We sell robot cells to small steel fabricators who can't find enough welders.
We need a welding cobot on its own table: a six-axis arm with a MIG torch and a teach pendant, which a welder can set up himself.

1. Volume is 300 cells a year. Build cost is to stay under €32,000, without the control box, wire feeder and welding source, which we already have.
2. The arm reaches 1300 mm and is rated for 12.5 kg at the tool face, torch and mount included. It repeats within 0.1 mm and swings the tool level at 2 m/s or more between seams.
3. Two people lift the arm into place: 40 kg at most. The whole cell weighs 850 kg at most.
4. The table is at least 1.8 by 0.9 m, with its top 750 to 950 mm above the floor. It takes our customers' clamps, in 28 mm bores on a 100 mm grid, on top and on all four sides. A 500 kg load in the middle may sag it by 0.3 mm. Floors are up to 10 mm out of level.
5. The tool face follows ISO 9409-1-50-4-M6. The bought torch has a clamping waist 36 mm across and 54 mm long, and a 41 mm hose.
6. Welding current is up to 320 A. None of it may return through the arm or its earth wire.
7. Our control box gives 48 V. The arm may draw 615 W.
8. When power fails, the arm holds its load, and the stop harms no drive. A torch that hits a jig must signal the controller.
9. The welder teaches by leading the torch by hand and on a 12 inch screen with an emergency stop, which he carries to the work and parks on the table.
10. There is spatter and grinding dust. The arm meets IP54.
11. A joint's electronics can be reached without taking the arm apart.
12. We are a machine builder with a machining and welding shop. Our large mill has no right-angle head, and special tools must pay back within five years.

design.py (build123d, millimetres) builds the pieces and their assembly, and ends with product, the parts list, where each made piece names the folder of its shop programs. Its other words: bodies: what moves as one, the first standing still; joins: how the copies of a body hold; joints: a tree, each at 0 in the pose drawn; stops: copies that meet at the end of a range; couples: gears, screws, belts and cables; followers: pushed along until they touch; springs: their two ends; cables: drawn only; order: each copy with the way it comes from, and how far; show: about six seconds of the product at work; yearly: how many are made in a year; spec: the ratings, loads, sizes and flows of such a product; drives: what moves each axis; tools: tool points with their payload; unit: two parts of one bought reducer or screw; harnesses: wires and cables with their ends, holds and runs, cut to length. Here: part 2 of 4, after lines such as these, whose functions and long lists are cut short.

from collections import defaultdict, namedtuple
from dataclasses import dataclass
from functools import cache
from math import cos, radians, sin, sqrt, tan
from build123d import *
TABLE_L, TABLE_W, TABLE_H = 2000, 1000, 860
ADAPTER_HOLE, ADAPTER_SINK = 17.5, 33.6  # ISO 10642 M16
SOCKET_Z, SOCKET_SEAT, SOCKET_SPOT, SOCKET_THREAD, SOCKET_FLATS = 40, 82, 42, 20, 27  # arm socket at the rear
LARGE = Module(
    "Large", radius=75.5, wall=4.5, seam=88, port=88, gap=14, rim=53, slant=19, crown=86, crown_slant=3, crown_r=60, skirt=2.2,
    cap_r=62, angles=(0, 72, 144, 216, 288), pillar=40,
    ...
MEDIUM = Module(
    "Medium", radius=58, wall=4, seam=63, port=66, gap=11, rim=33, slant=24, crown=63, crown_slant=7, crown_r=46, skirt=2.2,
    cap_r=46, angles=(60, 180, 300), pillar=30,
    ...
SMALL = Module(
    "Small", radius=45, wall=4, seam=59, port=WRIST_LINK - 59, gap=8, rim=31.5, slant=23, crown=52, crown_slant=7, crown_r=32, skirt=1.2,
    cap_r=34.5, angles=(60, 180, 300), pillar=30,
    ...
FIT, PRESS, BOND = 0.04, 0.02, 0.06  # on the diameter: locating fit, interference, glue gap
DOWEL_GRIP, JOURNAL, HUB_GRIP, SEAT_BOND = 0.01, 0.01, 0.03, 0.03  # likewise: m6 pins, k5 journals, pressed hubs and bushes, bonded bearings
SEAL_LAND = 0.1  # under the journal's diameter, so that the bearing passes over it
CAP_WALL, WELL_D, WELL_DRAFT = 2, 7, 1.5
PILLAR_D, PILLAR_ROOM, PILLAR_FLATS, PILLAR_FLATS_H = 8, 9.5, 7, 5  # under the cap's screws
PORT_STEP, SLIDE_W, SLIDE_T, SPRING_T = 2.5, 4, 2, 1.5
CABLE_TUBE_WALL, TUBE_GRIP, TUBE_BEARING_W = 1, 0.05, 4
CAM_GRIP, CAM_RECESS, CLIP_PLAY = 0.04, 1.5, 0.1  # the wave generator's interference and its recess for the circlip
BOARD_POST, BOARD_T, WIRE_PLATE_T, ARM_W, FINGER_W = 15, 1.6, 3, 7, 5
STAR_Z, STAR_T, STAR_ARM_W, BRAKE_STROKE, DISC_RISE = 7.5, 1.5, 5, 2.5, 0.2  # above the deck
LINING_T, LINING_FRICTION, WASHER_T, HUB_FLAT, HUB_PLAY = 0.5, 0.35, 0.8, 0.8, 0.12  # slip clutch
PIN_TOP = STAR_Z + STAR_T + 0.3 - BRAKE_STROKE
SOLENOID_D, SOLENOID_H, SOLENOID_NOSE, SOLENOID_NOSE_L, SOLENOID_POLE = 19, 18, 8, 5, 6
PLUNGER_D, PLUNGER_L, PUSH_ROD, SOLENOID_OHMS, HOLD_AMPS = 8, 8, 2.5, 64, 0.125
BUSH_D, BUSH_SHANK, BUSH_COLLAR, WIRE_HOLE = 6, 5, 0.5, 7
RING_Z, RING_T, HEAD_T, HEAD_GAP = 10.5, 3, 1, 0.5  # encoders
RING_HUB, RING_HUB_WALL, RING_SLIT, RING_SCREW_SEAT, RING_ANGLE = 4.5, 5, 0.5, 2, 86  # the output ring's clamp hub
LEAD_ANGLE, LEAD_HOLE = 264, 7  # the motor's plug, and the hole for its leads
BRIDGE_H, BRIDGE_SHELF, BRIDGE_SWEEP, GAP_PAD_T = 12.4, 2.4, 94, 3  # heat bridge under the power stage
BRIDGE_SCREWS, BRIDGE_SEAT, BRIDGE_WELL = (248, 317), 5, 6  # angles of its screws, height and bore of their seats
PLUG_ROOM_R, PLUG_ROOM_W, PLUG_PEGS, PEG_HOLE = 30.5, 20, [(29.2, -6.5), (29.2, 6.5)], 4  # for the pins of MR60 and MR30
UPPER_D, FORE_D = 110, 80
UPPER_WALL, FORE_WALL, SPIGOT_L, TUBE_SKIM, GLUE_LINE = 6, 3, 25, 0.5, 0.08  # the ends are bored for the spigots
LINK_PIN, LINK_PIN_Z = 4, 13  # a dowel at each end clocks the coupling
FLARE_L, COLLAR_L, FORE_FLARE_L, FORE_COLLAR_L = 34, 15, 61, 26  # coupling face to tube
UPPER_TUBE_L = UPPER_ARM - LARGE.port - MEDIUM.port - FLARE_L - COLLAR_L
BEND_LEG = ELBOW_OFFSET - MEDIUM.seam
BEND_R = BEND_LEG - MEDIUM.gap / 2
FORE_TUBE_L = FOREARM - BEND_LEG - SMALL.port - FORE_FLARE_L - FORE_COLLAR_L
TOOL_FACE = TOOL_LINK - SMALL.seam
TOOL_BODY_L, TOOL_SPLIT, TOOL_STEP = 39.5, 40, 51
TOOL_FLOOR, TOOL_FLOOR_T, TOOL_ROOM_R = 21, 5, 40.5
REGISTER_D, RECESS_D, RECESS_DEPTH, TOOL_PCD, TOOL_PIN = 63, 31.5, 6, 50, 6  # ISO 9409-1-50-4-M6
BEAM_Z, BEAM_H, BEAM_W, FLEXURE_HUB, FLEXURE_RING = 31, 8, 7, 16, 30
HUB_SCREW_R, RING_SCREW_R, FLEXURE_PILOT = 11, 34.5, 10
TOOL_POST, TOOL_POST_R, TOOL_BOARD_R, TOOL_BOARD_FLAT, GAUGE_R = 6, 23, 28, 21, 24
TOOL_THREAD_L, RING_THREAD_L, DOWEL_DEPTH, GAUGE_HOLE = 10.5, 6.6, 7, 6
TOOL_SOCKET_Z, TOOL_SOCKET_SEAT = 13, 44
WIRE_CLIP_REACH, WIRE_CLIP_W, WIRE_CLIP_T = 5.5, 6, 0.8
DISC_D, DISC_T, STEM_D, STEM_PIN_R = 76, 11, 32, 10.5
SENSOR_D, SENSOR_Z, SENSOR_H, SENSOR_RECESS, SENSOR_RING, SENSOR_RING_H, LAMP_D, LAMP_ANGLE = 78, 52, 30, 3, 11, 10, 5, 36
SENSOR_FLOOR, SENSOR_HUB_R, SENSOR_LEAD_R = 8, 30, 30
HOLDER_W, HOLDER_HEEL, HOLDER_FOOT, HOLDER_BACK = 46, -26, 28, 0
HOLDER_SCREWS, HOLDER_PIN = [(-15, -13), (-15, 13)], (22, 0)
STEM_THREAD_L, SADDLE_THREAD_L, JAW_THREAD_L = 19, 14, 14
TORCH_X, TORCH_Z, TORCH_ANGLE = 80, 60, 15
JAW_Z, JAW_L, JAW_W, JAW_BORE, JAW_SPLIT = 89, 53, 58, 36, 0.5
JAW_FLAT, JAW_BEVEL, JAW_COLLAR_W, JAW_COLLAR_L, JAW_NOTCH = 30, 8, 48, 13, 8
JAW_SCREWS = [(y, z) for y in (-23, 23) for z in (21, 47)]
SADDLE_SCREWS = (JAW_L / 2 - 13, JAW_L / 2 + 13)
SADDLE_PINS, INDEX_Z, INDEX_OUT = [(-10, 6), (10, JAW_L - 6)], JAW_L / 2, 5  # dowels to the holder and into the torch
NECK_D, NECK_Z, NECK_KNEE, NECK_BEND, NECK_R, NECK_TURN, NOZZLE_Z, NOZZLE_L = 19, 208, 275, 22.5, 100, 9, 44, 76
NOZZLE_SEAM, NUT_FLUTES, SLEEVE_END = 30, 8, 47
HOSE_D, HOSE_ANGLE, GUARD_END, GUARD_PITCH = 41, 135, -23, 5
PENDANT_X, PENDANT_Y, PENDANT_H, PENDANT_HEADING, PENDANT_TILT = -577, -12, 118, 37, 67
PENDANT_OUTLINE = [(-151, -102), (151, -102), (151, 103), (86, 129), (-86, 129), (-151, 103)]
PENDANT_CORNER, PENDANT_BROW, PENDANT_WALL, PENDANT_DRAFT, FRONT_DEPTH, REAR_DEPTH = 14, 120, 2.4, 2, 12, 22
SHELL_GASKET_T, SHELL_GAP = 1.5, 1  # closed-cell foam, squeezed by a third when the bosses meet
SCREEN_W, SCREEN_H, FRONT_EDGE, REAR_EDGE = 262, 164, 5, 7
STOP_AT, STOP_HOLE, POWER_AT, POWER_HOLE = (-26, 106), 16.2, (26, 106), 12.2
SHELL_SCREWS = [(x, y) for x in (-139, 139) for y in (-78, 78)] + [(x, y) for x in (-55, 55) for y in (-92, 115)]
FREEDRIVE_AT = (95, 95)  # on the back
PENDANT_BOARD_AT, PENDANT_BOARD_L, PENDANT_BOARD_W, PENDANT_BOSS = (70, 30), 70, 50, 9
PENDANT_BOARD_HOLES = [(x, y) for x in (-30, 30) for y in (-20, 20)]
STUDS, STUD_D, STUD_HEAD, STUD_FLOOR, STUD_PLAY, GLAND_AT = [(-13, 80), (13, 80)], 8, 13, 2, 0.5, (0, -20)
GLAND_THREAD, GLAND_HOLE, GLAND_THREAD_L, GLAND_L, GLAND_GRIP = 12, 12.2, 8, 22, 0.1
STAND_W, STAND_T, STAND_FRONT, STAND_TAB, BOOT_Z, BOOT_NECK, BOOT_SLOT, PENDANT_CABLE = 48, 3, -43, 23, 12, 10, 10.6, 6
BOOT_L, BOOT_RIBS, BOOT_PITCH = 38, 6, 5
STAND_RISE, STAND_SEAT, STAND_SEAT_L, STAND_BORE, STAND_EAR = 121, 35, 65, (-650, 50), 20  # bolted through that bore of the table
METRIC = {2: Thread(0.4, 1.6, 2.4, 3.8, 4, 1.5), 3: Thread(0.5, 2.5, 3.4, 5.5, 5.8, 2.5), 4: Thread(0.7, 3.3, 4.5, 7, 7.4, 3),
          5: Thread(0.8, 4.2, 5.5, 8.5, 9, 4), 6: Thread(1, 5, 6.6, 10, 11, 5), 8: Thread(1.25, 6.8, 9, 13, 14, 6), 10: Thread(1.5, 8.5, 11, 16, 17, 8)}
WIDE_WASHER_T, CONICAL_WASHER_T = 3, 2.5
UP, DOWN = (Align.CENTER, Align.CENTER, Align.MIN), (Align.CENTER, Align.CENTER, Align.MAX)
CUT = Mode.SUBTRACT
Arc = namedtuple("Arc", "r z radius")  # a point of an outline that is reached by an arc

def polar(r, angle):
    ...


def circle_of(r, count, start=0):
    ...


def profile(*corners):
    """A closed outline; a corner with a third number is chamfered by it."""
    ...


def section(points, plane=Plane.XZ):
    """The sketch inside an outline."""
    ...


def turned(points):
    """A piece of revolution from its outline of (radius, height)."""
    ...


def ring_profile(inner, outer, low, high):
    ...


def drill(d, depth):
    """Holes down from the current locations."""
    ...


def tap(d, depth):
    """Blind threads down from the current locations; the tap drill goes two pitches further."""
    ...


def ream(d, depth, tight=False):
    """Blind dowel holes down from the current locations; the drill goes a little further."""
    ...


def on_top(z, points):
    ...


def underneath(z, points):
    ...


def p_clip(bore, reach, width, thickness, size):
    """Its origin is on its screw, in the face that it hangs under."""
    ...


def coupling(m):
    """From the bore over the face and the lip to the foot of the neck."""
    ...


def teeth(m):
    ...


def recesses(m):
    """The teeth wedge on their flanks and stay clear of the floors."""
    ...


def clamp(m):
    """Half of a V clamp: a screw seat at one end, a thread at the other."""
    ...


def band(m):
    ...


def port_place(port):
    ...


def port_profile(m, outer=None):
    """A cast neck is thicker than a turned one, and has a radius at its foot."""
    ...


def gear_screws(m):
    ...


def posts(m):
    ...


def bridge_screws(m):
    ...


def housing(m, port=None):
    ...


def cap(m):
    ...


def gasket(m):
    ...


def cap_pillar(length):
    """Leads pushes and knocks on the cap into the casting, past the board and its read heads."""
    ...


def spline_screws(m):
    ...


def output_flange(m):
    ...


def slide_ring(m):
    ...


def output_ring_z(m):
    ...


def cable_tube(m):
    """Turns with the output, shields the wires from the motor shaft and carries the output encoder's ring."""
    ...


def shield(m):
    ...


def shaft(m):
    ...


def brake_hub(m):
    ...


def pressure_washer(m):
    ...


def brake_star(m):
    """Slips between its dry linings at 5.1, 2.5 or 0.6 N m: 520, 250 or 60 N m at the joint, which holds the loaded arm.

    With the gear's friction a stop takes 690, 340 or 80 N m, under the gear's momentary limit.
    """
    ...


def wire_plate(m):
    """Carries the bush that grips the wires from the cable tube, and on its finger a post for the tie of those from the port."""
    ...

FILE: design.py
def bridge_plan(m):
    """A sector under the board's transistors that leaves room for the motor's leads, a standoff and the pins of the motor's plug."""
    with BuildSketch() as plan:
        Circle(m.lead_r + 7)
        Polygon((0, 0), *[polar(2 * m.radius, m.lead_angle + BRIDGE_SWEEP * k / 2) for k in range(3)], align=None, mode=Mode.INTERSECT)
        Circle(m.clutch_r + 1.5, mode=CUT)
        with Locations(m.lead):
            Circle(LEAD_HOLE / 2 + 1, mode=CUT)
        SlotCenterPoint(polar(m.radius, m.angles[-1]), posts(m)[-1], PILLAR_ROOM, mode=CUT)
        with Locations(Rot(0, 0, LEAD_ANGLE)):
            if m is LARGE:
                RectangleRounded(2 * PLUG_ROOM_R, PLUG_ROOM_W, 3.5, mode=CUT)
            else:
                with Locations(*PLUG_PEGS):
                    Circle(PEG_HOLE / 2, mode=CUT)
    return plan.sketch


def heat_bridge(m):
    """Leads the power stage's heat into the deck, on which it stands in heat sink paste; its shelf reaches over the brake's star."""
    with BuildPart() as bridge:
        extrude(bridge_plan(m), BRIDGE_H, (0, 0, 1))
        Cylinder(m.pin_r - 0.5, BRIDGE_H - BRIDGE_SHELF, align=UP, mode=CUT)
        with on_top(BRIDGE_H, bridge_screws(m)):
            CounterBoreHole(METRIC[3].clear / 2, BRIDGE_WELL / 2, BRIDGE_H - BRIDGE_SEAT)
    return bridge.part


def gap_pad(m):
    """Putty-soft filled silicone, 3 W/m K, which insulates; the board squeezes it by 0.4 and the transistors sink into it."""
    with BuildPart() as pad:
        extrude(bridge_plan(m), GAP_PAD_T, (0, 0, 1))
    return pad.part


def drive_board(m):
    with BuildPart() as board:
        with BuildSketch():
            Circle(m.board_r)
            with Locations((m.board_flat + 10, 0)):
                Rectangle(20, 2 * m.board_r, mode=CUT)
            with Locations(polar(m.board_r + 2, LEAD_ANGLE)):
                Circle(7, mode=CUT)
            Circle(m.tube_d / 2 + 1, mode=CUT)
            with Locations(m.pin):
                Circle(SOLENOID_NOSE / 2 + 0.1, mode=CUT)
            with Locations(*posts(m)):
                Circle(1.6, mode=CUT)
            for angle in m.angles:  # the cap's pillars pass without touching
                SlotCenterPoint(polar(m.radius, angle), polar(m.cap_r, angle), PILLAR_ROOM, mode=CUT)
        extrude(amount=BOARD_T)
    return board.part


# ---------------------------------------------------------------- Bought parts inside a joint, in the joint's frame

def bolted_ring(points, holes, d):
    with BuildPart() as ring:
        revolve(section(points), Axis.Z)
        with Locations(*holes):
            Cylinder(d / 2, 400, mode=CUT)
    return ring.part


def race(m, play):
    """The V in which the crossed rollers run."""
    r, z = m.spline_d / 2 + 1 + play, (m.spline1 + m.gear1 - 4) / 2
    return (r, z - 2), (r + 2, z), (r, z + 2)


def circular_spline(m):
    inner, outer = m.pitch_d / 2 + 0.2, (m.spline_d - FIT) / 2
    return bolted_ring(profile((inner, m.gear0), (outer, m.gear0, 0.5), (outer, m.spline1), (inner, m.spline1)), spline_screws(m), METRIC[m.screw].clear)


def output_bearing_inner(m):
    inner, outer = m.pitch_d / 2 + 1.5, race(m, 0)[0][0]
    return bolted_ring([(inner, m.spline1), (outer, m.spline1), *race(m, 0), (outer, m.gear1 - 4), (inner, m.gear1 - 4)], spline_screws(m), m.screw)


def output_bearing_outer(m):
    inner, outer = race(m, FIT)[0][0], (m.gear_d - FIT) / 2
    return bolted_ring([(inner, m.spline1 + 1), (outer, m.spline1 + 1), (outer, m.gear1 - 3), (inner, m.gear1 - 3), *race(m, FIT)[::-1]],
                       gear_screws(m), METRIC[m.screw].clear)


def flexspline(m):
    # It is oval on its wave generator and has teeth; it is drawn round and plain
    r, brim, outer = m.pitch_d / 2, m.gear_pcd / 2 - 4, (m.gear_d - FIT) / 2
    return bolted_ring([(r - 0.6, m.gear0 + 1.5), (r, m.gear0 + 1.5), (r, m.gear1 - 3), (outer, m.gear1 - 3), (outer, m.gear1), (brim, m.gear1),
                        (brim, m.gear1 - 2.4), (r - 0.6, m.gear1 - 2.4)], gear_screws(m), METRIC[m.screw].clear)


def wave_generator(m):
    """Its hub is set back from its front face, which leaves room for the circlip."""
    hub_d = m.cam_seat + 11
    with BuildPart() as cam:
        with BuildSketch(Plane.XY.offset(m.gear0 + 2)):
            Circle(m.pitch_d / 2 - 0.65)
        extrude(amount=m.spline_w - 3)
        with Locations((0, 0, m.cam_back)):
            Cylinder(hub_d / 2, CAM_RECESS, align=DOWN)
        with BuildSketch(Plane.XY.offset(m.gear0)):
            Circle((m.cam_seat - CAM_GRIP) / 2)
            split(bisect_by=Plane.YZ.offset(m.flat), keep=Keep.BOTTOM)
        extrude(amount=m.cam_back - m.gear0, mode=CUT)
        with on_top(m.cam_face, [(0, 0)]):
            drill(hub_d, CAM_RECESS)
    return cam.part


def stator(m):
    inner, outer = m.rotor_d / 2 + 0.5, (m.stator_d - BOND) / 2
    low, high = m.stack0 - m.winding, m.stack1 + m.winding
    return turned(profile((inner + 1, low, 1), (outer - 2.5, low, 1), (outer - 2.5, m.stack0), (outer, m.stack0), (outer, m.stack1, 0.5),
                          (outer - 2.5, m.stack1), (outer - 2.5, high, 1), (inner + 1, high, 1), (inner + 1, m.stack1), (inner, m.stack1),
                          (inner, m.stack0), (inner + 1, m.stack0)))


def rotor(m):
    inner = m.shaft / 2 + 1.4 + BOND / 2
    return turned(profile((inner, m.stack0, 0.4), (m.rotor_d / 2, m.stack0), (m.rotor_d / 2, m.stack1), (inner, m.stack1)))


def eased_ring(inner, outer, height):
    return turned(profile(*[(r, z, 0.3) for r, z in ring_profile(inner, outer, 0, height)]))


def bearing_ring(d, outer, w, seat):
    """From its seat to the raceway; the balls count with the outer ring."""
    track = d / 2 + 0.16 * (outer - d) + FIT * (seat == outer)
    return turned(profile((seat / 2, 0, 0.3), (track, 0), (track, w / 2 - 1), (track - w / 9, w / 2), (track, w / 2 + 1), (track, w), (seat / 2, w, 0.3)))


def bearing_inner(m):
    return bearing_ring(m.shaft, m.bearing_d, m.bearing_w, m.shaft)


def bearing_outer(m):
    return bearing_ring(m.shaft, m.bearing_d, m.bearing_w, m.bearing_d)


def tube_bearing_inner(m):
    return bearing_ring(m.tube_end, m.tube_bearing_d, TUBE_BEARING_W, m.tube_end)


def tube_bearing_outer(m):
    return bearing_ring(m.tube_end, m.tube_bearing_d, TUBE_BEARING_W, m.tube_bearing_d)


def lip_seal(d, outer, w):
    # As sold, its lip is smaller than the shaft and its case larger than the seat; it is drawn as fitted
    return turned(profile((d / 2, 0), (outer / 2, 0, 0.4), (outer / 2, w, 0.4), (outer / 2 - 1, w), (outer / 2 - 1, 1), (d / 2 + 0.8, 1),
                          (d / 2 + 0.8, w - 0.4), (d / 2, w - 0.4)))


def shaft_seal(m):
    return lip_seal(m.shaft - SEAL_LAND, m.seal_d, m.seal_w)


def tip_seal(m):
    return lip_seal(m.tip_d, m.tip_d + 6, m.seal_w)


def wave_spring(inner, outer):
    """Drawn 0.2 higher than its gap."""
    thick = 0.4  # it has four waves; two are drawn
    rise = SPRING_T + 0.2 - thick
    with BuildPart() as washer:
        with BuildSketch(Plane.XZ):
            with BuildLine():
                arcs = [ThreePointArc((-outer - 0.1, z + rise), (0, z), (outer + 0.1, z + rise)) for z in (-0.1, thick - 0.1)]
                for end in (0, 1):
                    Line(arcs[0] @ end, arcs[1] @ end)
            make_face()
        extrude(amount=outer + 1, both=True)
        revolve(section(ring_profile(inner, outer, -1, SPRING_T + 1)), Axis.Z, mode=Mode.INTERSECT)
    return washer.part


def preload_spring(m):
    return wave_spring(m.bearing_d / 2 - 2.2, m.bearing_d / 2 - 0.3)


def friction_spring(m):
    """A disc spring, drawn 0.2 higher than it sits."""
    inner, outer, low, high = m.hub_r + 0.25, m.disc_d / 2, -0.1, DISC_RISE + 0.1
    return turned([(inner, low), (outer, high), (outer, high + m.disc_t), (inner, low + m.disc_t)])


def friction_lining(m):
    return turned(ring_profile(m.hub_r + HUB_PLAY, m.clutch_r, 0, LINING_T))


def circlip(groove, thickness):
    """DIN 471"""
    r = groove / 2
    with BuildPart() as clip:
        with BuildSketch():
            with Locations((-0.6, 0)):
                Circle(r + 2.5)
            with Locations(*[polar(r + 2.1, a) for a in (-20, 20)]):
                Circle(2.2)
                Circle(1, mode=CUT)
            Circle(r, mode=CUT)
            with Locations((r, 0)):
                Rectangle(10, 3, mode=CUT)
        extrude(amount=thickness)
    return clip.part


def wire_bush(m):
    """A split strain relief that closes round the wires and snaps into the wire plate."""
    bore, neck, top = m.bundle / 2 - 0.05, WIRE_HOLE / 2, WIRE_PLATE_T
    return turned(profile((bore, -1), (neck - 0.3, -1), (neck + 0.5, 0), (neck, 0), (neck, top), (neck + 1.5, top), (neck + 1.5, top + 1.5, 0.5),
                          (bore, top + 1.5)))


def motor_encoder_ring(m):
    return eased_ring((m.shaft + BOND) / 2 + 1.5, m.ring_r, RING_T)


def output_encoder_ring(m):
    """Its sleeve stands on the tube's bearing and sets the gap to the read head. Its slit hub grips the thin tube all round,
    with 2 N m when the screw is tightened to 0.2 N m, and lets the board come out.
    """
    bore, top, foot = m.tube_end / 2, RING_T + RING_HUB, m.shaft_end - output_ring_z(m)
    hub = bore + RING_HUB_WALL
    with BuildPart() as ring:
        revolve(section(profile((bore, foot, 0.2), (bore + 0.7, foot), (bore + 0.7, 0), (m.ring_r, 0, 0.3), (m.ring_r, RING_T, 0.3), (hub, RING_T),
                                (hub, top), (bore, top))), Axis.Z)
        with Locations((0, 0, RING_T)):  # one slit opens the hub, the other frees half of it from the ring
            Box(m.ring_r, RING_SLIT, RING_HUB, align=(Align.MIN, Align.CENTER, Align.MIN), mode=CUT)
            Box(2 * m.ring_r, m.ring_r, RING_SLIT, align=(Align.CENTER, Align.MIN, Align.MIN), mode=CUT)
        with Locations(ring_screw_place(m)):
            Box(METRIC[2].counterbore, RING_HUB, hub, align=UP, mode=CUT)
            drill(METRIC[2].clear, RING_SCREW_SEAT)
            drill(2, 2 * hub)
    return ring.part


def ring_screw_place(m):
    """Under the head of the clamp's screw."""
    return Pos((m.tube_end + RING_HUB_WALL) / 2, RING_SCREW_SEAT, RING_T + (RING_SLIT + RING_HUB) / 2) * Rot(-90, 0, 0)


def make_read_head():
    with BuildPart() as chip:
        Box(4, 4, HEAD_T, align=UP)
    return chip.part


def make_solenoid():
    """Stands on the board, with its threaded nose through it."""
    rod, room, top = PUSH_ROD / 2 + 0.05, PLUNGER_D / 2 + 0.05, SOLENOID_POLE + PLUNGER_L + BRAKE_STROKE
    return turned(profile((rod, -SOLENOID_NOSE_L), (SOLENOID_NOSE / 2, -SOLENOID_NOSE_L, 0.3), (SOLENOID_NOSE / 2, 0), (SOLENOID_D / 2, 0),
                          (SOLENOID_D / 2, SOLENOID_H, 0.5), (rod, SOLENOID_H), (rod, top), (room, top), (room, SOLENOID_POLE), (rod, SOLENOID_POLE)))


def make_solenoid_nut():
    return panel_nut(SOLENOID_NOSE + 0.2)


def make_plunger():
    """Drawn pulled in. Its tail frees the brake by hand; the solenoid's end cap ends the spring's stroke."""
    rod, r, tip, top = PUSH_ROD / 2, PLUNGER_D / 2, PIN_TOP - BOARD_POST - BOARD_T, SOLENOID_POLE + PLUNGER_L
    return turned(profile((0, tip), (rod, tip, 0.3), (rod, SOLENOID_POLE), (r, SOLENOID_POLE), (r, top), (rod, top), (rod, SOLENOID_H), (0, SOLENOID_H)))


# ---------------------------------------------------------------- Tubes and elbow bend

def tube_profile(d, wall, length):
    r, seat, depth = d / 2, d / 2 - wall + TUBE_SKIM, SPIGOT_L + 1
    return profile((seat, 0, 0.5), (r, 0), (r, length), (seat, length, 0.5), (seat, length - depth), (r - wall, length - depth - TUBE_SKIM),
                   (r - wall, depth + TUBE_SKIM), (seat, depth))


def link_pin(d, z, side=-1):
    """On the tube's skin, with +Z outward."""
    return Pos(side * d / 2, 0, z) * Rot(0, side * 90, 0)


def link_pins(d, length):
    return [link_pin(d, z) for z in (LINK_PIN_Z, length - LINK_PIN_Z)]


def tube(d, wall, length):
    """Its two dowel holes are reamed in one jig; they set the link's axes parallel."""
    with BuildPart() as pipe:
        revolve(section(tube_profile(d, wall, length)), Axis.Z)
        with Locations(*link_pins(d, length)):
            drill(LINK_PIN, 2 * wall)
    return pipe.part


def make_upper_tube():
    return tube(UPPER_D, UPPER_WALL, UPPER_TUBE_L)


def make_forearm_tube():
    return tube(FORE_D, FORE_WALL, FORE_TUBE_L)


def spigot(d, wall, z):
    """The end that is bonded into a tube, from its shoulder round to its bore."""
    r = d / 2 - wall + TUBE_SKIM - GLUE_LINE
    return (r - 0.5, z), (r - 0.5, z + 2), (r, z + 2), (r, z + SPIGOT_L, 1), (d / 2 - 2 * wall, z + SPIGOT_L, 0.5)


def shoulder_flare_profile():
    m, r = LARGE, UPPER_D / 2
    return profile(*coupling(m), (m.radius, m.gap / 2), (m.radius, m.gap / 2 + 1.2), (m.radius - 2, m.gap / 2 + 2), Arc(r, FLARE_L, 28),
                   *spigot(UPPER_D, UPPER_WALL, FLARE_L), (r - 2 * UPPER_WALL, FLARE_L - 6), (m.bore, m.gap))


def elbow_collar_profile():
    m, r = MEDIUM, UPPER_D / 2
    return profile(*coupling(m), (m.radius, m.gap / 2, 0.3), (m.radius, COLLAR_L - 5), (r, COLLAR_L), *spigot(UPPER_D, UPPER_WALL, COLLAR_L),
                   (r - 2 * UPPER_WALL, COLLAR_L), (m.bore, COLLAR_L - 5))


def forearm_flare_profile():
    m, r = MEDIUM, FORE_D / 2
    return profile(*coupling(m), (m.radius, m.gap / 2, 0.3), (m.radius, m.gap / 2 + 3), (m.radius - 2, 29), Arc(r, FORE_FLARE_L, 44), *spigot(FORE_D, FORE_WALL, FORE_FLARE_L),
                   (r - 2 * FORE_WALL, FORE_FLARE_L - 6), (m.bore, 34))


def wrist_collar_profile():
    m, r = SMALL, FORE_D / 2
    return profile(*coupling(m), (m.radius, m.gap / 2, 0.3), (m.radius, FORE_COLLAR_L - 12), (r, FORE_COLLAR_L), *spigot(FORE_D, FORE_WALL, FORE_COLLAR_L),
                   (r - 2 * FORE_WALL, 13), (m.bore, 9))


def tube_end(m, points, pin):
    with BuildPart() as end:
        revolve(section(points), Axis.Z)
        add(teeth(m))
        with Locations(pin):
            drill(LINK_PIN - DOWEL_GRIP, 3 * UPPER_WALL)
    return end.part


FLARE_PIN, COLLAR_PIN = [link_pin(UPPER_D, z + LINK_PIN_Z) for z in (FLARE_L, COLLAR_L)]
FORE_FLARE_PIN, FORE_COLLAR_PIN = link_pin(FORE_D, FORE_FLARE_L + LINK_PIN_Z), link_pin(FORE_D, FORE_COLLAR_L + LINK_PIN_Z, 1)


def make_shoulder_flare():
    return tube_end(LARGE, shoulder_flare_profile(), FLARE_PIN)


def make_elbow_collar():
    return tube_end(MEDIUM, elbow_collar_profile(), COLLAR_PIN)


def make_forearm_flare():
    return tube_end(MEDIUM, forearm_flare_profile(), FORE_FLARE_PIN)


def make_wrist_collar():
    return tube_end(SMALL, wrist_collar_profile(), FORE_COLLAR_PIN)


# The bend's origin is where the elbow axis (+Z, toward J3) meets the forearm's (+X).
BEND_ENDS = (Pos(0, 0, BEND_LEG) * Rot(180, 0, 0), port_place(BEND_LEG))
BEND_AXIS = Axis((BEND_R, 0, BEND_R), (0, -1, 0))


def quarter(r, start=0, sweep=None):
    """A round section swept along the bend."""
    with BuildPart() as body:
        with BuildSketch(Plane.XY.offset(BEND_R)):
            Circle(r)
        revolve(axis=BEND_AXIS, revolution_arc=sweep or 90 - 2 * start)
    return body.part.rotate(BEND_AXIS, start)


def bend_room(stock=0):
    m = MEDIUM
    with BuildPart() as room:
        add(quarter(m.radius - m.wall))
        split(bisect_by=Plane.XY.offset(BEND_R - m.port_wall), keep=Keep.BOTTOM)
        split(bisect_by=Plane.YZ.offset(BEND_R - m.port_wall), keep=Keep.BOTTOM)
        with Locations(*[end * Pos(0, 0, -stock) for end in BEND_ENDS]):
            Cylinder(m.throat, m.gap / 2 + m.port_wall + 1 + stock, align=UP)
    return room.part


def make_elbow_bend():
    with BuildPart() as bend:
        add(quarter(MEDIUM.radius))
        add(bend_room(), mode=CUT)
        for end in BEND_ENDS:
            add(end * turned(port_profile(MEDIUM)))
            add(end * recesses(MEDIUM), mode=CUT)
    return bend.part


# ---------------------------------------------------------------- Tool end with its force sensor

TOOL_SOCKET = Pos(-TOOL_SOCKET_SEAT, 0, TOOL_SOCKET_Z) * Rot(0, -90, 0)
TOOL_SEAT = TOOL_FLOOR + TOOL_FLOOR_T
HUB_SCREWS, HUB_PINS, RING_SCREWS = circle_of(HUB_SCREW_R, 6), circle_of(HUB_SCREW_R, 3, 30), circle_of(RING_SCREW_R, 8, 22.5)
TOOL_POSTS, TOOL_THREADS, TOOL_PIN_AT = circle_of(TOOL_POST_R, 4, 45), circle_of(TOOL_PCD / 2, 4, 45), (-TOOL_PCD / 2, 0)


def tool_body_profile():
    m = SMALL
    return profile(*coupling(m), (m.radius, m.gap / 2, 0.3), (m.radius, TOOL_BODY_L, 0.3), (TOOL_ROOM_R, TOOL_BODY_L, 1), (TOOL_ROOM_R, TOOL_SEAT),
                   (FLEXURE_PILOT / 2, TOOL_SEAT, 0.5), (FLEXURE_PILOT / 2, TOOL_FLOOR), (m.bore, TOOL_FLOOR))


def make_tool_body():
    with BuildPart() as body:
        revolve(section(tool_body_profile()), Axis.Z)
        add(recesses(SMALL), mode=CUT)
        for points, d in ((HUB_SCREWS, METRIC[4].clear), (HUB_PINS, 4), (TOOL_POSTS, 3), ([(GAUGE_R, 0)], GAUGE_HOLE)):
            with on_top(TOOL_SEAT, points):
                drill(d, TOOL_FLOOR_T)
        with Locations(TOOL_SOCKET):
            Cylinder(6, 5, align=UP, mode=CUT)
            drill(8, 16)  # M8 x 1
    return body.part


def flexure_profile():
    outer, pilot, groove, top = TOOL_ROOM_R - 0.3, (FLEXURE_PILOT - FIT) / 2, TOOL_ROOM_R - 1.6, TOOL_SPLIT + 1.5
    return profile((0, TOOL_SEAT - 3), (pilot, TOOL_SEAT - 3, 0.5), (pilot, TOOL_SEAT), (FLEXURE_HUB - 1, TOOL_SEAT), (FLEXURE_HUB - 1, BEAM_Z),
                   (outer, BEAM_Z, 0.5), (outer, BEAM_Z + 3), (groove, BEAM_Z + 3), (groove, BEAM_Z + 6), (outer, BEAM_Z + 6), (outer, top, 0.5),
                   (FLEXURE_RING + 0.5, top), (FLEXURE_RING + 0.5, BEAM_Z + BEAM_H), (0, BEAM_Z + BEAM_H))


def flexure_windows():
    with BuildSketch() as windows:
        Circle(FLEXURE_RING)
        Circle(FLEXURE_HUB, mode=CUT)
        for angle in (0, 90):
            Rectangle(3 * FLEXURE_RING, BEAM_W, rotation=angle, mode=CUT)
        fillet(windows.vertices(), 3.5)
    return windows.sketch


def make_flexure():
    """Four beams carry the tool flange; gauges read their strain."""
    with BuildPart() as spider:
        revolve(section(flexure_profile()), Axis.Z)
        extrude(flexure_windows(), TOOL_FACE, (0, 0, 1), mode=CUT)
        with on_top(TOOL_FACE, HUB_SCREWS):
            drill(4, TOOL_FACE)  # M4
        with on_top(TOOL_FACE, HUB_PINS):
            drill(4 - DOWEL_GRIP, TOOL_FACE)  # three pins carry the torque of J6
        with on_top(TOOL_FACE, RING_SCREWS):
            drill(METRIC[4].clear, TOOL_FACE)
    return spider.part


def tool_flange_profile():
    pilot = TOOL_ROOM_R - 0.3 + FIT / 2
    return profile((0, TOOL_SPLIT + 1.5), (pilot, TOOL_SPLIT + 1.5), (pilot, TOOL_SPLIT, 0.3), (SMALL.radius, TOOL_SPLIT, 0.3),
                   (SMALL.radius, TOOL_STEP, 2), (REGISTER_D / 2, TOOL_STEP), (REGISTER_D / 2, TOOL_FACE, 0.5), (RECESS_D / 2, TOOL_FACE, 0.5),
                   (RECESS_D / 2, TOOL_FACE - RECESS_DEPTH), (0, TOOL_FACE - RECESS_DEPTH))


def make_tool_flange():
    with BuildPart() as flange:
        revolve(section(tool_flange_profile()), Axis.Z)
        with on_top(TOOL_FACE, TOOL_THREADS):
            tap(6, TOOL_THREAD_L)
        with on_top(TOOL_FACE, [TOOL_PIN_AT]):
            ream(TOOL_PIN, DOWEL_DEPTH)
        with underneath(TOOL_SPLIT + 1.5, RING_SCREWS):
            tap(4, RING_THREAD_L)
    return flange.part


def make_tool_board():
    with BuildPart() as board:
        with BuildSketch():
            Circle(TOOL_BOARD_R)
            Rectangle(2 * TOOL_BOARD_FLAT, 3 * TOOL_BOARD_R, mode=Mode.INTERSECT)
            with Locations(*TOOL_POSTS):
                Circle(1.6, mode=CUT)
        extrude(amount=BOARD_T)
    return board.part


def make_wire_clip():
    """Grips the wires from the last cable tube, so that the board's plugs take none of their twist."""
    return p_clip(SMALL.bundle - 0.1, WIRE_CLIP_REACH, WIRE_CLIP_W, WIRE_CLIP_T, 3)


def make_gauge_foil():
    # The gauges lie on the beams' faces and flanks; only the foil that links them is drawn
    return turned(ring_profile(GAUGE_R - 4, GAUGE_R + 4, BEAM_Z - 0.4, BEAM_Z))


def make_sensor_seal():
    with BuildPart() as ring:
        Torus(TOOL_ROOM_R - 0.6, 1)
    return ring.part


def socket(thread, length, flats, collar, nose, pins):
    """A round panel socket: its thread points to -Z."""
    with BuildPart() as body:
        Cylinder(thread / 2, length, align=DOWN)
        with BuildSketch():
            RegularPolygon(flats / 2, 6, major_radius=False)
        extrude(amount=nose / 4)
        Cylinder(collar / 2, nose, align=UP)
        with on_top(nose, circle_of(collar / 4, pins - 1) + [(0, 0)]):
            drill(collar / 10, nose / 2)
    return body.part


def make_tool_socket():
    return socket(8, 7, 10, 8, 9, 8)


def make_arm_socket():
    return socket(SOCKET_THREAD, 12, SOCKET_FLATS, 23, 20, 6)


# ---------------------------------------------------------------- Torch and its mount

SENSOR_END = SENSOR_Z + SENSOR_H
STEM_END = SENSOR_Z + SENSOR_RECESS
TORCH = Pos(TORCH_X, 0, TORCH_Z) * Rot(0, -TORCH_ANGLE, 0)  # on the tool face
JAWS = TORCH * Pos(0, 0, JAW_Z)
SADDLE_SEATS = [JAWS * Pos(-JAW_W / 2, 0, z) * Rot(0, 90, 0) for z in SADDLE_SCREWS]
SADDLE_DOWELS = [JAWS * Pos(-JAW_W / 2, -y, z) * Rot(0, 90, 0) for y, z in SADDLE_PINS]
SENSOR_SEAT, SENSOR_SPLIT = STEM_END + SENSOR_FLOOR, SENSOR_Z + SENSOR_RING + SENSOR_RING_H
LAMP = Rot(0, 0, LAMP_ANGLE) * Pos(SENSOR_D / 2 - 2, 0, SENSOR_SPLIT - SENSOR_RING_H / 2) * Rot(0, 90, 0)
NECK_END = Pos(0, 0, NECK_KNEE) * Rot(0, -NECK_BEND, 0) * Pos(0, 0, NOZZLE_Z)


def torch_adapter_profile():
    pilot = (RECESS_D - FIT) / 2
    return profile((0, -5), (pilot, -5, 0.8), (pilot, 0), (DISC_D / 2, 0, 0.5), (DISC_D / 2, DISC_T, 1), (STEM_D / 2, DISC_T, 2),
                   (STEM_D / 2, STEM_END, 0.8), (0, STEM_END))


def make_torch_adapter():
    with BuildPart() as adapter:
        revolve(section(torch_adapter_profile()), Axis.Z)
        with on_top(DISC_T, TOOL_THREADS):
            drill(METRIC[6].clear, DISC_T)
        with on_top(DISC_T, [TOOL_PIN_AT]):
            drill(TOOL_PIN - DOWEL_GRIP, DISC_T)
        with on_top(STEM_END, [(0, 0)]):
            tap(10, STEM_THREAD_L)
        with on_top(STEM_END, [(STEM_PIN_R, 0)]):
            ream(4, DOWEL_DEPTH, tight=True)
    return adapter.part


def make_collision_sensor():
    """The mount's fixed cup; its screw bears on the cup's floor alone."""
    r, pilot, room, hole = SENSOR_D / 2, (STEM_D + FIT) / 2, SENSOR_HUB_R + 3, METRIC[10].clear / 2
    with BuildPart() as sensor:
        revolve(section(profile((hole, STEM_END), (pilot, STEM_END), (pilot, SENSOR_Z), (r, SENSOR_Z, 1), (r, SENSOR_Z + SENSOR_RING),
                                (r - 2, SENSOR_Z + SENSOR_RING), (r - 2, SENSOR_SPLIT), (room, SENSOR_SPLIT), (room, SENSOR_SEAT), (hole, SENSOR_SEAT))), Axis.Z)
        with underneath(STEM_END, [(STEM_PIN_R, 0)]):
            ream(4, DOWEL_DEPTH)
    return sensor.part


def make_sensor_plate():
    """The mount's sprung side, which carries the torch. In a crash it tips off its seat and opens the mount's contact."""
    r, way_in, rim = SENSOR_D / 2, METRIC[10].head / 2 + 3, SENSOR_SPLIT + 1
    with BuildPart() as plate:
        revolve(section(profile((way_in, SENSOR_SEAT), (SENSOR_HUB_R, SENSOR_SEAT), (SENSOR_HUB_R, rim), (r, rim), (r, SENSOR_END, 2),
                                (way_in, SENSOR_END))), Axis.Z)
        with on_top(SENSOR_END, HOLDER_SCREWS):
            drill(8, 14)  # M8
        with on_top(SENSOR_END, [HOLDER_PIN]):
            ream(4, DOWEL_DEPTH)
    return plate.part


def make_sensor_ring():
    with BuildPart() as ring:
        revolve(section(ring_profile(SENSOR_D / 2 - 2, SENSOR_D / 2 + 0.5, SENSOR_Z + SENSOR_RING, SENSOR_SPLIT)), Axis.Z)
        with Locations(LAMP):
            Cylinder(LAMP_D / 2, 2 * LAMP_D, mode=CUT)
    return ring.part


def make_sensor_lamp():
    return turned([(0, 0), (LAMP_D / 2, 0), (LAMP_D / 2, 2.5), Arc(0, 3.5, -3.7)])


def holder_outline():
    """In X and Z on the tool face; the slanted side carries the saddle."""
    near, far = [(JAWS * Pos(-JAW_W / 2, 0, z)).position for z in (0, JAW_L)]
    return [(HOLDER_HEEL, SENSOR_END), (near.X, SENSOR_END), (near.X, near.Z), (far.X, far.Z), (HOLDER_BACK, far.Z),
            (HOLDER_BACK, SENSOR_END + HOLDER_FOOT + 11), Arc(HOLDER_BACK - 11, SENSOR_END + HOLDER_FOOT, 11), (HOLDER_HEEL, SENSOR_END + HOLDER_FOOT)]


HOLDER_SEAT = SENSOR_END + 19


def make_torch_holder():
    with BuildPart() as holder:
        extrude(section(holder_outline()), HOLDER_W / 2, both=True)
        with on_top(HOLDER_SEAT, HOLDER_SCREWS):
            drill(METRIC[8].clear, HOLDER_FOOT)
            Cylinder(METRIC[8].counterbore / 2, HOLDER_FOOT, align=UP, mode=CUT)
        with underneath(SENSOR_END, [HOLDER_PIN]):
            ream(4, DOWEL_DEPTH, tight=True)
        with Locations(*SADDLE_SEATS):
            tap(6, SADDLE_THREAD_L)
        with Locations(*SADDLE_DOWELS):
            ream(4, DOWEL_DEPTH)
    return holder.part


def jaw_outline():
    """Half of the torch clamp, on the +X side of its bore."""
    half, edge = JAW_W / 2, sqrt((JAW_BORE / 2) ** 2 - JAW_SPLIT ** 2)
    return [(JAW_SPLIT, -half), (half - JAW_BEVEL, -half), (half, -JAW_FLAT / 2), (half, JAW_FLAT / 2), (half - JAW_BEVEL, half), (JAW_SPLIT, half),
            (JAW_SPLIT, edge), Arc(JAW_BORE / 2, 0, JAW_BORE / 2), Arc(JAW_SPLIT, -edge, JAW_BORE / 2)]


def jaw_blank():
    """It is narrower below its screws."""
    with BuildPart() as jaw:
        extrude(section(jaw_outline(), Plane.XY), JAW_L, (0, 0, 1))
        with on_top(0, circle_of((JAW_COLLAR_W + JAW_W) / 2, 2, 90)):
            Box(2 * JAW_W, JAW_W, JAW_COLLAR_L, align=UP, mode=CUT)
    return jaw.part


JAW_SEAT, SADDLE_SEAT = 18, 25  # of the screw heads, from the bore's axis


def make_torch_saddle():
    """Two dowels set it on the holder, and a third clocks the torch."""
    with BuildPart() as jaw:
        add(jaw_blank())
        with Locations(*[Pos(JAW_SPLIT, y, z) * Rot(0, -90, 0) for y, z in JAW_SCREWS]):
            tap(5, JAW_THREAD_L)
        with Locations(*[Pos(SADDLE_SEAT, 0, z) * Rot(0, -90, 0) for z in SADDLE_SCREWS]):
            drill(METRIC[6].clear, JAW_W)
            Cylinder(METRIC[6].counterbore / 2, JAW_W, align=UP, mode=CUT)
        with Locations(*[Pos(JAW_W / 2, y, z) * Rot(0, 90, 0) for y, z in SADDLE_PINS]):
            ream(4, DOWEL_DEPTH, tight=True)
        with Locations(Pos(JAW_W / 2, 0, INDEX_Z) * Rot(0, 90, 0)):
            drill(4 - DOWEL_GRIP, JAW_W / 2)
    return jaw.part


def make_torch_jaw():
    with BuildPart() as jaw:
        add(jaw_blank())
        with Locations(*[Pos(JAW_SEAT, y, z) * Rot(0, 90, 0) for y, z in JAW_SCREWS]):
            drill(METRIC[5].clear, JAW_W)
            Cylinder(METRIC[5].counterbore / 2, JAW_W, align=UP, mode=CUT)
        with Locations(Pos(JAW_W / 2, 0, JAW_L) * Rot(0, 90, 0)):
            drill(JAW_NOTCH, JAW_W / 2)
    return jaw.part

def make_torch_body():
    """Its plastic case insulates the welding circuit from the arm; its waist has an index hole, and a ribbed guard leads the hose in."""
    waist, end = JAW_BORE / 2, JAW_Z + JAW_L + 0.5
    ribs = [p for z in (15, 23, 31, 39) for p in ((27, z - 1), (26, z), (27, z + 1))]
    guard = [(HOSE_D / 2 + rise, z + dz) for z in range(GUARD_END, 7, GUARD_PITCH) for rise, dz in ((0, 0), (1, 1), (1, 2.5), (0, 3.5))]
    with BuildPart() as body:
        revolve(section(profile((3, GUARD_END), *guard, (HOSE_D / 2, 7), (27, 7, 1), *ribs, (27, SLEEVE_END, 0.5), (26, SLEEVE_END),
                                (26, JAW_Z - 0.5, 1.5), (waist, JAW_Z - 0.5), (waist, end), (28, end, 1), (28, 183, 1.5),
                                (17, 183), (16, NECK_Z, 1), (11, NECK_Z), (11, NECK_Z + 10), (3, NECK_Z + 10))), Axis.Z)
        with Locations(Pos(-waist, 0, JAW_Z + INDEX_Z) * Rot(0, -90, 0)):
            ream(4, DOWEL_DEPTH)
        # the wells of the case's screws
        with Locations(*[Rot(0, 0, a) * Pos(r, 0, z) * Rot(0, 90, 0) for a, r, z in ((0, 26, JAW_Z - 7), (-50, 28, end + 5), (50, 28, end + 5))]):
            drill(6, 4)
    return body.part


def make_neck_nut():
    """Fluted, so that the neck is changed by hand."""
    with BuildPart() as nut:
        revolve(section(profile((11, NECK_Z), (14, NECK_Z, 0.6), (14, NECK_Z + 17, 1), (NECK_D / 2, NECK_Z + 17), (NECK_D / 2, NECK_Z + 14),
                                (11, NECK_Z + 14))), Axis.Z)
        with on_top(NECK_Z + 14, circle_of(15.2, NUT_FLUTES)):
            drill(4, 11)
    return nut.part


def make_torch_neck():
    r, tip = NECK_D / 2, NECK_END.position
    with BuildPart() as neck:
        with BuildLine(Plane.XZ):
            FilletPolyline((0, NECK_Z + 10), (0, NECK_KNEE), (tip.X, tip.Z), radius=NECK_R)
        with BuildSketch(Plane.XY.offset(NECK_Z + 10)):
            Circle(r)
            Circle(3, mode=CUT)
        sweep()
        revolve(section(ring_profile(r - 1, 11, NECK_Z + 10, NECK_Z + 14)), Axis.Z)
        revolve(section([(r - 1, NECK_Z + 17), (12.5, NECK_Z + 17), (12.5, NECK_Z + 20), (r - 1, NECK_Z + 28)]), Axis.Z)
        add(NECK_END * turned(profile((r - 1, -9), (13.5, -9, 2.5), (13.5, 0), (10, 0), (10, 12), (3, 12), (3, 0), (r - 1, 0))))
    return neck.part


def make_diffuser():
    with BuildPart() as holder:
        revolve(section(ring_profile(3, 7, 12, 42)), Axis.Z)
        with Locations((0, 0, 24)):
            for angle in (0, 60, 120):
                Cylinder(1, 20, rotation=(90, angle, 0), mode=CUT)
    return holder.part


def make_contact_tip():
    return turned(profile((0.7, 34), (3, 34), (3, 42), (5, 42), (5, NOZZLE_L - 10), (3, NOZZLE_L - 2), (0.7, NOZZLE_L - 2)))


def make_nozzle():
    seam = (13, NOZZLE_SEAM - 0.5), (12.5, NOZZLE_SEAM), (13, NOZZLE_SEAM + 0.5)
    return turned(profile((10, 0), (13, 0, 0.5), *seam, (13, 48), (10, NOZZLE_L, 0.5), (8, NOZZLE_L), (10, 48)))


STRAP_START, STRAP_SWEEP, STRAP_T = 2, 11, 2
HOSE_EYE = Pos(*polar(MEDIUM.radius + HOSE_D / 2 + 3, HOSE_ANGLE), BEND_R - 13) * Rot(0, 0, HOSE_ANGLE) * Rot(90, 0, 0)


def make_hose_strap():
    """A belt round the elbow bend, with an eye for the hose."""
    with BuildPart() as strap:
        add(quarter(MEDIUM.radius + STRAP_T, STRAP_START, STRAP_SWEEP))
        add(HOSE_EYE * turned(ring_profile(HOSE_D / 2, HOSE_D / 2 + 1.5, -3, 3)))
        with Locations(HOSE_EYE * Pos(-HOSE_D / 2 - 4.5, 0)):
            Box(8, 12, 6)
        with Locations(HOSE_EYE * Pos(HOSE_D / 2 + 2.5, 0)):  # the buckle
            Box(4, 8, 8)
        add(quarter(MEDIUM.radius + 0.02), mode=CUT)
    return strap.part


# ---------------------------------------------------------------- Pendant

def pendant_plan(wall=0):
    with BuildSketch() as plan:
        Polygon(*PENDANT_OUTLINE, align=None)
        fillet(plan.vertices().sort_by(Axis.Y)[:4], PENDANT_CORNER)
        fillet(plan.vertices().group_by(Axis.Y)[-1], PENDANT_BROW)
        if wall:
            offset(amount=-wall)
    return plan.sketch


@cache
def pendant_body(depth, edge, wall=0):
    """A shell's body from its rim, forward or (depth negative) backward. With a wall, the room inside it."""
    rim = -depth if depth > 0 else -FRONT_DEPTH
    with BuildPart() as body:
        with BuildSketch(Plane.XY.offset(rim)):
            add(pendant_plan(wall))
        extrude(amount=depth - wall if depth > 0 else depth + wall)
        draft([f for f in body.faces() if abs(f.normal_at().Z) < 0.5], Plane((0, 0, rim), z_dir=(0, 0, depth)), PENDANT_DRAFT)
        fillet(body.edges().group_by(Axis.Z)[-1 if depth > 0 else 0], edge - wall)
    return body.part


def taper(d, height, align, mode=Mode.ADD):
    """A boss or core pin of diameter d at its free end, which is at the current locations."""
    root = d / 2 + height * tan(radians(1))
    Cone(*((d / 2, root) if align == UP else (root, d / 2)), height, align=align, mode=mode)


FRONT_RIM, PENDANT_BACK = FRONT_DEPTH - SHELL_GAP, -FRONT_DEPTH - REAR_DEPTH
PENDANT_BOARD_Z = PENDANT_BACK + PENDANT_WALL + PENDANT_BOSS
PENDANT_BOARD_SCREWS = [(PENDANT_BOARD_AT[0] + x, PENDANT_BOARD_AT[1] + y) for x, y in PENDANT_BOARD_HOLES]


@cache
def front_bosses():
    """They stand out past the rim, and meet the rear shell's when the gasket is squeezed."""
    with BuildPart() as bosses:
        with on_top(-FRONT_DEPTH, SHELL_SCREWS):
            taper(6, FRONT_DEPTH - 1, UP)
        with on_top(-PENDANT_WALL, SHELL_SCREWS):
            taper(2.1, FRONT_DEPTH, DOWN, CUT)
    return bosses.part


def front_room():
    return pendant_body(FRONT_RIM, FRONT_EDGE, PENDANT_WALL)


def front_openings():
    with BuildPart() as openings:
        with BuildSketch(Plane.XY.offset(-PENDANT_WALL)):
            RectangleRounded(SCREEN_W, SCREEN_H, 1)
            for at, d in ((STOP_AT, STOP_HOLE), (POWER_AT, POWER_HOLE)):
                with Locations(at):
                    Circle(d / 2)
        extrude(amount=2 * PENDANT_WALL)
    return openings.part


def make_pendant_front():
    with BuildPart() as shell:
        add(pendant_body(FRONT_RIM, FRONT_EDGE))
        add(front_room(), mode=CUT)
        add(front_bosses())
        add(front_openings(), mode=CUT)
    return shell.part


def rear_room():
    with BuildPart() as room:
        add(pendant_body(-REAR_DEPTH, REAR_EDGE, PENDANT_WALL))
        with on_top(-FRONT_DEPTH, SHELL_SCREWS):
            taper(WELL_D + 3.2, REAR_DEPTH, DOWN, CUT)
        with on_top(PENDANT_BOARD_Z, PENDANT_BOARD_SCREWS + STUDS):
            taper(6, PENDANT_BOSS + 2, DOWN, CUT)
        with on_top(PENDANT_BACK + PENDANT_WALL, PENDANT_BOARD_SCREWS):
            taper(2.1, PENDANT_BOSS, UP)
    return room.part


def rear_openings():
    with BuildPart() as openings:
        with on_top(-FRONT_DEPTH - PENDANT_WALL, SHELL_SCREWS):
            taper(WELL_D, REAR_DEPTH, DOWN)
        with on_top(-FRONT_DEPTH, SHELL_SCREWS):
            taper(3.2, PENDANT_WALL, DOWN)
        with on_top(PENDANT_BOARD_Z - 2, STUDS):
            taper(2, PENDANT_BOSS + 4, DOWN)
        for spot, d in ((GLAND_AT, GLAND_HOLE), (FREEDRIVE_AT, POWER_HOLE)):
            with on_top(PENDANT_BACK + PENDANT_WALL, [spot]):
                taper(d, 5, DOWN)
    return openings.part


def make_pendant_rear():
    with BuildPart() as shell:
        add(pendant_body(-REAR_DEPTH, REAR_EDGE))
        add(rear_room(), mode=CUT)
        add(rear_openings(), mode=CUT)
    return shell.part


def make_pendant_gasket():
    with BuildPart() as seal:
        with BuildSketch():
            add(pendant_plan())
            add(pendant_plan(PENDANT_WALL), mode=CUT)
        extrude(amount=SHELL_GASKET_T)
    return seal.part


def pendant_stud_profile():
    """The pendant hangs by two of them in the slots of its stand, and lifts out for teaching."""
    hole, well, neck = METRIC[3].clear / 2, METRIC[3].counterbore / 2, STAND_T + STUD_PLAY
    return profile((hole, 0), (STUD_D / 2, 0), (STUD_D / 2, neck), (STUD_HEAD / 2, neck, 0.5), (STUD_HEAD / 2, neck + 2.5, 0.5), (well, neck + 2.5),
                   (well, STUD_FLOOR), (hole, STUD_FLOOR))


def make_pendant_stud():
    return turned(pendant_stud_profile())


def make_pendant_board():
    with BuildPart() as board:
        with BuildSketch():
            RectangleRounded(PENDANT_BOARD_L, PENDANT_BOARD_W, 3)
            with Locations(*PENDANT_BOARD_HOLES):
                Circle(1.6, mode=CUT)
        extrude(amount=BOARD_T)
    return board.part


DISPLAY_T = 6


def make_display():
    with BuildPart() as panel:
        with Locations((0, 0, -PENDANT_WALL)):
            Box(SCREEN_W + 8, SCREEN_H + 12, DISPLAY_T, align=DOWN)
            Box(SCREEN_W - 1.4, SCREEN_H - 1.4, PENDANT_WALL - 0.4, align=UP)
    return panel.part


STOP_DEPTH, POWER_DEPTH = 17, 14


def panel_body(hole, depth):
    """What lies behind the panel: body and bush."""
    r = hole / 2 - 0.1
    return (0, -depth), (r, -depth), (r, -PENDANT_WALL), (r, 0)


def make_stop_switch():
    return turned(profile(*panel_body(STOP_HOLE, STOP_DEPTH), (17, 0), (17, 1.5), (10, 5), (0, 5)))


def make_stop_button():
    return turned(profile((0, 5), (7, 5), (7, 9), (14.5, 9), (14.5, 16, 2.5), (0, 17)))


def make_power_button():
    return turned(profile(*panel_body(POWER_HOLE, POWER_DEPTH), (8.5, 0), (7.5, 1.5), (6, 1.5), (6, 2.5, 0.5), (0, 2.5)))


def make_freedrive_button():
    """While it is held, the arm can be led by hand."""
    return make_power_button()


def panel_nut(hole):
    with BuildPart() as nut:
        with BuildSketch():
            RegularPolygon(hole / 2 + 1.4, 6, major_radius=False)
            Circle(hole / 2 - 0.1, mode=CUT)
        extrude(amount=-3)
    return nut.part


def make_stop_nut():
    return panel_nut(STOP_HOLE)


def make_power_nut():
    return panel_nut(POWER_HOLE)


def make_cable_boot():
    """A ribbed rubber sleeve on the cable. Its neck only lies in the stand's slot, and lifts out with the pendant."""
    bore, neck, collar = PENDANT_CABLE / 2 - 0.05, BOOT_NECK / 2, BOOT_NECK / 2 + 2.5
    back, cone = -STAND_T - 0.3, lambda z: collar + (bore + 1 - collar) * (z - 3) / (BOOT_L - 3)
    grooves = [6 + BOOT_PITCH * k for k in range(BOOT_RIBS)]
    ribs = [p for z in grooves for p in ((cone(z), z), (cone(z) - 0.9, z), (cone(z) - 0.9, z + 1.5), (cone(z + 1.5), z + 1.5))]
    return turned([(bore, back - 3), (neck, back - 3), (neck + 1.5, back), (neck, back), (neck, 0), (collar, 0), (collar, 3), *ribs,
                   (cone(BOOT_L), BOOT_L), (bore, BOOT_L)])


def make_cable_gland():
    """Its dome nut closes claws and a seal on the cable's jacket, so that no pull reaches the cores."""
    r, bore, claws = GLAND_THREAD / 2, PENDANT_CABLE / 2 + 0.25, (PENDANT_CABLE - GLAND_GRIP) / 2
    with BuildPart() as gland:
        revolve(section([(0, -GLAND_THREAD_L), (r, -GLAND_THREAD_L), (r, 5.5), (8.4, 5.5), (8.4, 16), (r, GLAND_L), (0, GLAND_L)]), Axis.Z)
        extrude(key_socket(0, 15), 3.5)
        revolve(section([(0, -GLAND_THREAD_L), (bore, -GLAND_THREAD_L), (bore, 8), (claws, 10), (claws, GLAND_L), (0, GLAND_L)]), Axis.Z, mode=CUT)
    return gland.part


def make_gland_nut():
    return panel_nut(GLAND_HOLE)


# The stand's frame lies on the table under the screen's middle, +Y to the rear.
STAND = Pos(PENDANT_X, PENDANT_Y, TABLE_H) * Rot(0, 0, PENDANT_HEADING)
PENDANT_ON_STAND = Pos(0, 0, PENDANT_H) * Rot(PENDANT_TILT, 0, 0)
STAND_BOLT = tuple((STAND.inverse() * Pos(*STAND_BORE, TABLE_H)).position)[:2]


def stand_line():
    """The middle of the strip in Y and Z: front tab, sole, prop, and the seat on the pendant's back."""
    low, high = [(PENDANT_ON_STAND * Pos(0, y, PENDANT_BACK - STAND_T / 2)).position for y in (STAND_SEAT, STAND_SEAT + STAND_SEAT_L)]
    heel = low.Y - (low.Z - STAND_T / 2) / tan(radians(STAND_RISE))
    return [(STAND_FRONT, STAND_TAB), (STAND_FRONT, STAND_T / 2), (heel, STAND_T / 2), (low.Y, low.Z), (high.Y, high.Z)]


def make_pendant_stand():
    with BuildPart() as stand:
        with BuildSketch(Plane.YZ):
            with BuildLine():
                FilletPolyline(*stand_line(), radius=1.5 * STAND_T)
            trace(line_width=STAND_T)
        extrude(amount=STAND_W / 2, both=True)
        with on_top(0, [STAND_BOLT]):
            Cylinder(STAND_EAR, STAND_T, align=UP)
            Cylinder(METRIC[10].clear / 2, STAND_T, align=UP, mode=CUT)
        with BuildSketch(Plane.XZ.offset(-STAND_FRONT)):  # an open slot for the boot
            SlotCenterPoint((0, STAND_TAB), (0, BOOT_Z + (BOOT_SLOT - BOOT_NECK) / 2), BOOT_SLOT)
        extrude(amount=STAND_T, both=True, mode=CUT)
        with BuildSketch(Plane(PENDANT_ON_STAND * Pos(0, 0, PENDANT_BACK))):
            for x, y in STUDS:
                SlotCenterPoint((x, STAND_SEAT + STAND_SEAT_L), (x, y + STUD_PLAY / 2), STUD_D + STUD_PLAY)
        extrude(amount=2 * STAND_T, both=True, mode=CUT)
    return stand.part


# ---------------------------------------------------------------- Standard parts

def key_socket(z, flats):
    with BuildSketch(Plane.XY.offset(z)) as hexagon:
        RegularPolygon(flats / 2, 6, major_radius=False)
    return hexagon.sketch


def screw(d, length):
    """ISO 4762"""
    with BuildPart() as bolt:
        Cylinder(d / 2, length, align=DOWN)
        Cylinder(METRIC[d].head / 2, d, align=UP)
        extrude(key_socket(d, METRIC[d].key), -0.55 * d, mode=CUT)
    return bolt.part


def make_table_bolt():
    with BuildPart() as bolt:
        revolve(section(profile((0, -60), (8, -60, 1), (8, 8 - ADAPTER_SINK / 2), (ADAPTER_SINK / 2, 0), (0, 0))), Axis.Z)
        extrude(key_socket(0, 10), -5, mode=CUT)
    return bolt.part


def tapping_screw(length):
    with BuildPart() as bolt:
        revolve(section(profile((0, -length), (0.3, -length), (1.45, 2.3 - length), (1.45, 0), (2.75, 0), (2.75, 2.4, 1), (0, 2.4))), Axis.Z)
        with Locations((0, 0, 2.4)):
            Box(3, 0.7, 1.5, align=DOWN, mode=CUT)
            Box(0.7, 3, 1.5, align=DOWN, mode=CUT)
    return bolt.part


def make_shell_screw():
    return tapping_screw(9.5)


def make_cap_screw():
    return screw(3, 6)


def make_lock_nut():
    """ISO 7040 M10"""
    with BuildPart() as nut:
        extrude(key_socket(0, 16), 8.4)
        Cylinder(7.5, 11.4, align=UP)
        Hole(5)
    return nut.part


def make_wide_washer():
    """ISO 7094 M10"""
    return turned(ring_profile(5.5, 17, 0, WIDE_WASHER_T))


def make_conical_washer():
    """DIN 6796 M10, pressed flat."""
    return turned(ring_profile(5.25, 11.5, 0, CONICAL_WASHER_T))


def dowel(d, length):
    return turned(profile((0, 0), (d / 2, 0, 0.4), (d / 2, length, 0.4), (0, length)))


def standoff(length):
    """M3, male below and female above, 5 across flats."""
    with BuildPart() as post:
        extrude(key_socket(0, 5), length)
        Cylinder(1.5, 5, align=DOWN)
        with Locations((0, 0, length)):
            drill(3, min(7, length - 0.8))
    return post.part


# ---------------------------------------------------------------- The pieces that come in several sizes

def make_cap_pillar_30():
    return cap_pillar(MEDIUM.pillar)


def make_cap_pillar_40():
    return cap_pillar(LARGE.pillar)


def make_dowel_4x12():
    return dowel(4, 12)


def make_dowel_4x8():
    return dowel(4, 8)


def make_dowel_6x16():
    return dowel(6, 16)


def make_dowel_8x20():
    return dowel(8, 20)


def make_large_band():
    return band(LARGE)


def make_large_bearing_inner():
    return bearing_inner(LARGE)


def make_large_bearing_outer():
    return bearing_outer(LARGE)


def make_large_brake_hub():
    return brake_hub(LARGE)


def make_large_brake_star():
    return brake_star(LARGE)


def make_large_cable_tube():
    return cable_tube(LARGE)


def make_large_cap():
    return cap(LARGE)


def make_large_circlip():
    return circlip(LARGE.clip_groove, LARGE.clip_t)


def make_large_circular_spline():
    return circular_spline(LARGE)


def make_large_clamp():
    return clamp(LARGE)


def make_large_drive_board():
    return drive_board(LARGE)


def make_large_flexspline():
    return flexspline(LARGE)


def make_large_friction_lining():
    return friction_lining(LARGE)


def make_large_friction_spring():
    return friction_spring(LARGE)


def make_large_gap_pad():
    return gap_pad(LARGE)


def make_large_gasket():
    return gasket(LARGE)


def make_large_gear_circlip():
    return circlip(LARGE.cam_groove, LARGE.cam_clip_t)


def make_large_heat_bridge():
    return heat_bridge(LARGE)


def make_large_housing():
    return housing(LARGE)


def make_large_motor_encoder_ring():
    return motor_encoder_ring(LARGE)


def make_large_output_bearing_inner():
    return output_bearing_inner(LARGE)


def make_large_output_bearing_outer():
    return output_bearing_outer(LARGE)


def make_large_output_encoder_ring():
    return output_encoder_ring(LARGE)


def make_large_output_flange():
    return output_flange(LARGE)


def make_large_preload_spring():
    return preload_spring(LARGE)


def make_large_pressure_washer():
    return pressure_washer(LARGE)


def make_large_rotor():
    return rotor(LARGE)


def make_large_shaft():
    return shaft(LARGE)


def make_large_shaft_seal():
    return shaft_seal(LARGE)


def make_large_shield():
    return shield(LARGE)


def make_large_slide_ring():
    return slide_ring(LARGE)


def make_large_stator():
    return stator(LARGE)


def make_large_tip_seal():
    return tip_seal(LARGE)


def make_large_tube_bearing_inner():
    return tube_bearing_inner(LARGE)


def make_large_tube_bearing_outer():
    return tube_bearing_outer(LARGE)


def make_large_wave_generator():
    return wave_generator(LARGE)


def make_large_wire_bush():
    return wire_bush(LARGE)


def make_large_wire_plate():
    return wire_plate(LARGE)


def make_medium_band():
    return band(MEDIUM)


def make_medium_bearing_inner():
    return bearing_inner(MEDIUM)


def make_medium_bearing_outer():
    return bearing_outer(MEDIUM)


def make_medium_brake_hub():
    return brake_hub(MEDIUM)


def make_medium_brake_star():
    return brake_star(MEDIUM)


def make_medium_cable_tube():
    return cable_tube(MEDIUM)


def make_medium_cap():
    return cap(MEDIUM)


def make_medium_circlip():
    return circlip(MEDIUM.clip_groove, MEDIUM.clip_t)


def make_medium_circular_spline():
    return circular_spline(MEDIUM)


def make_medium_clamp():
    return clamp(MEDIUM)
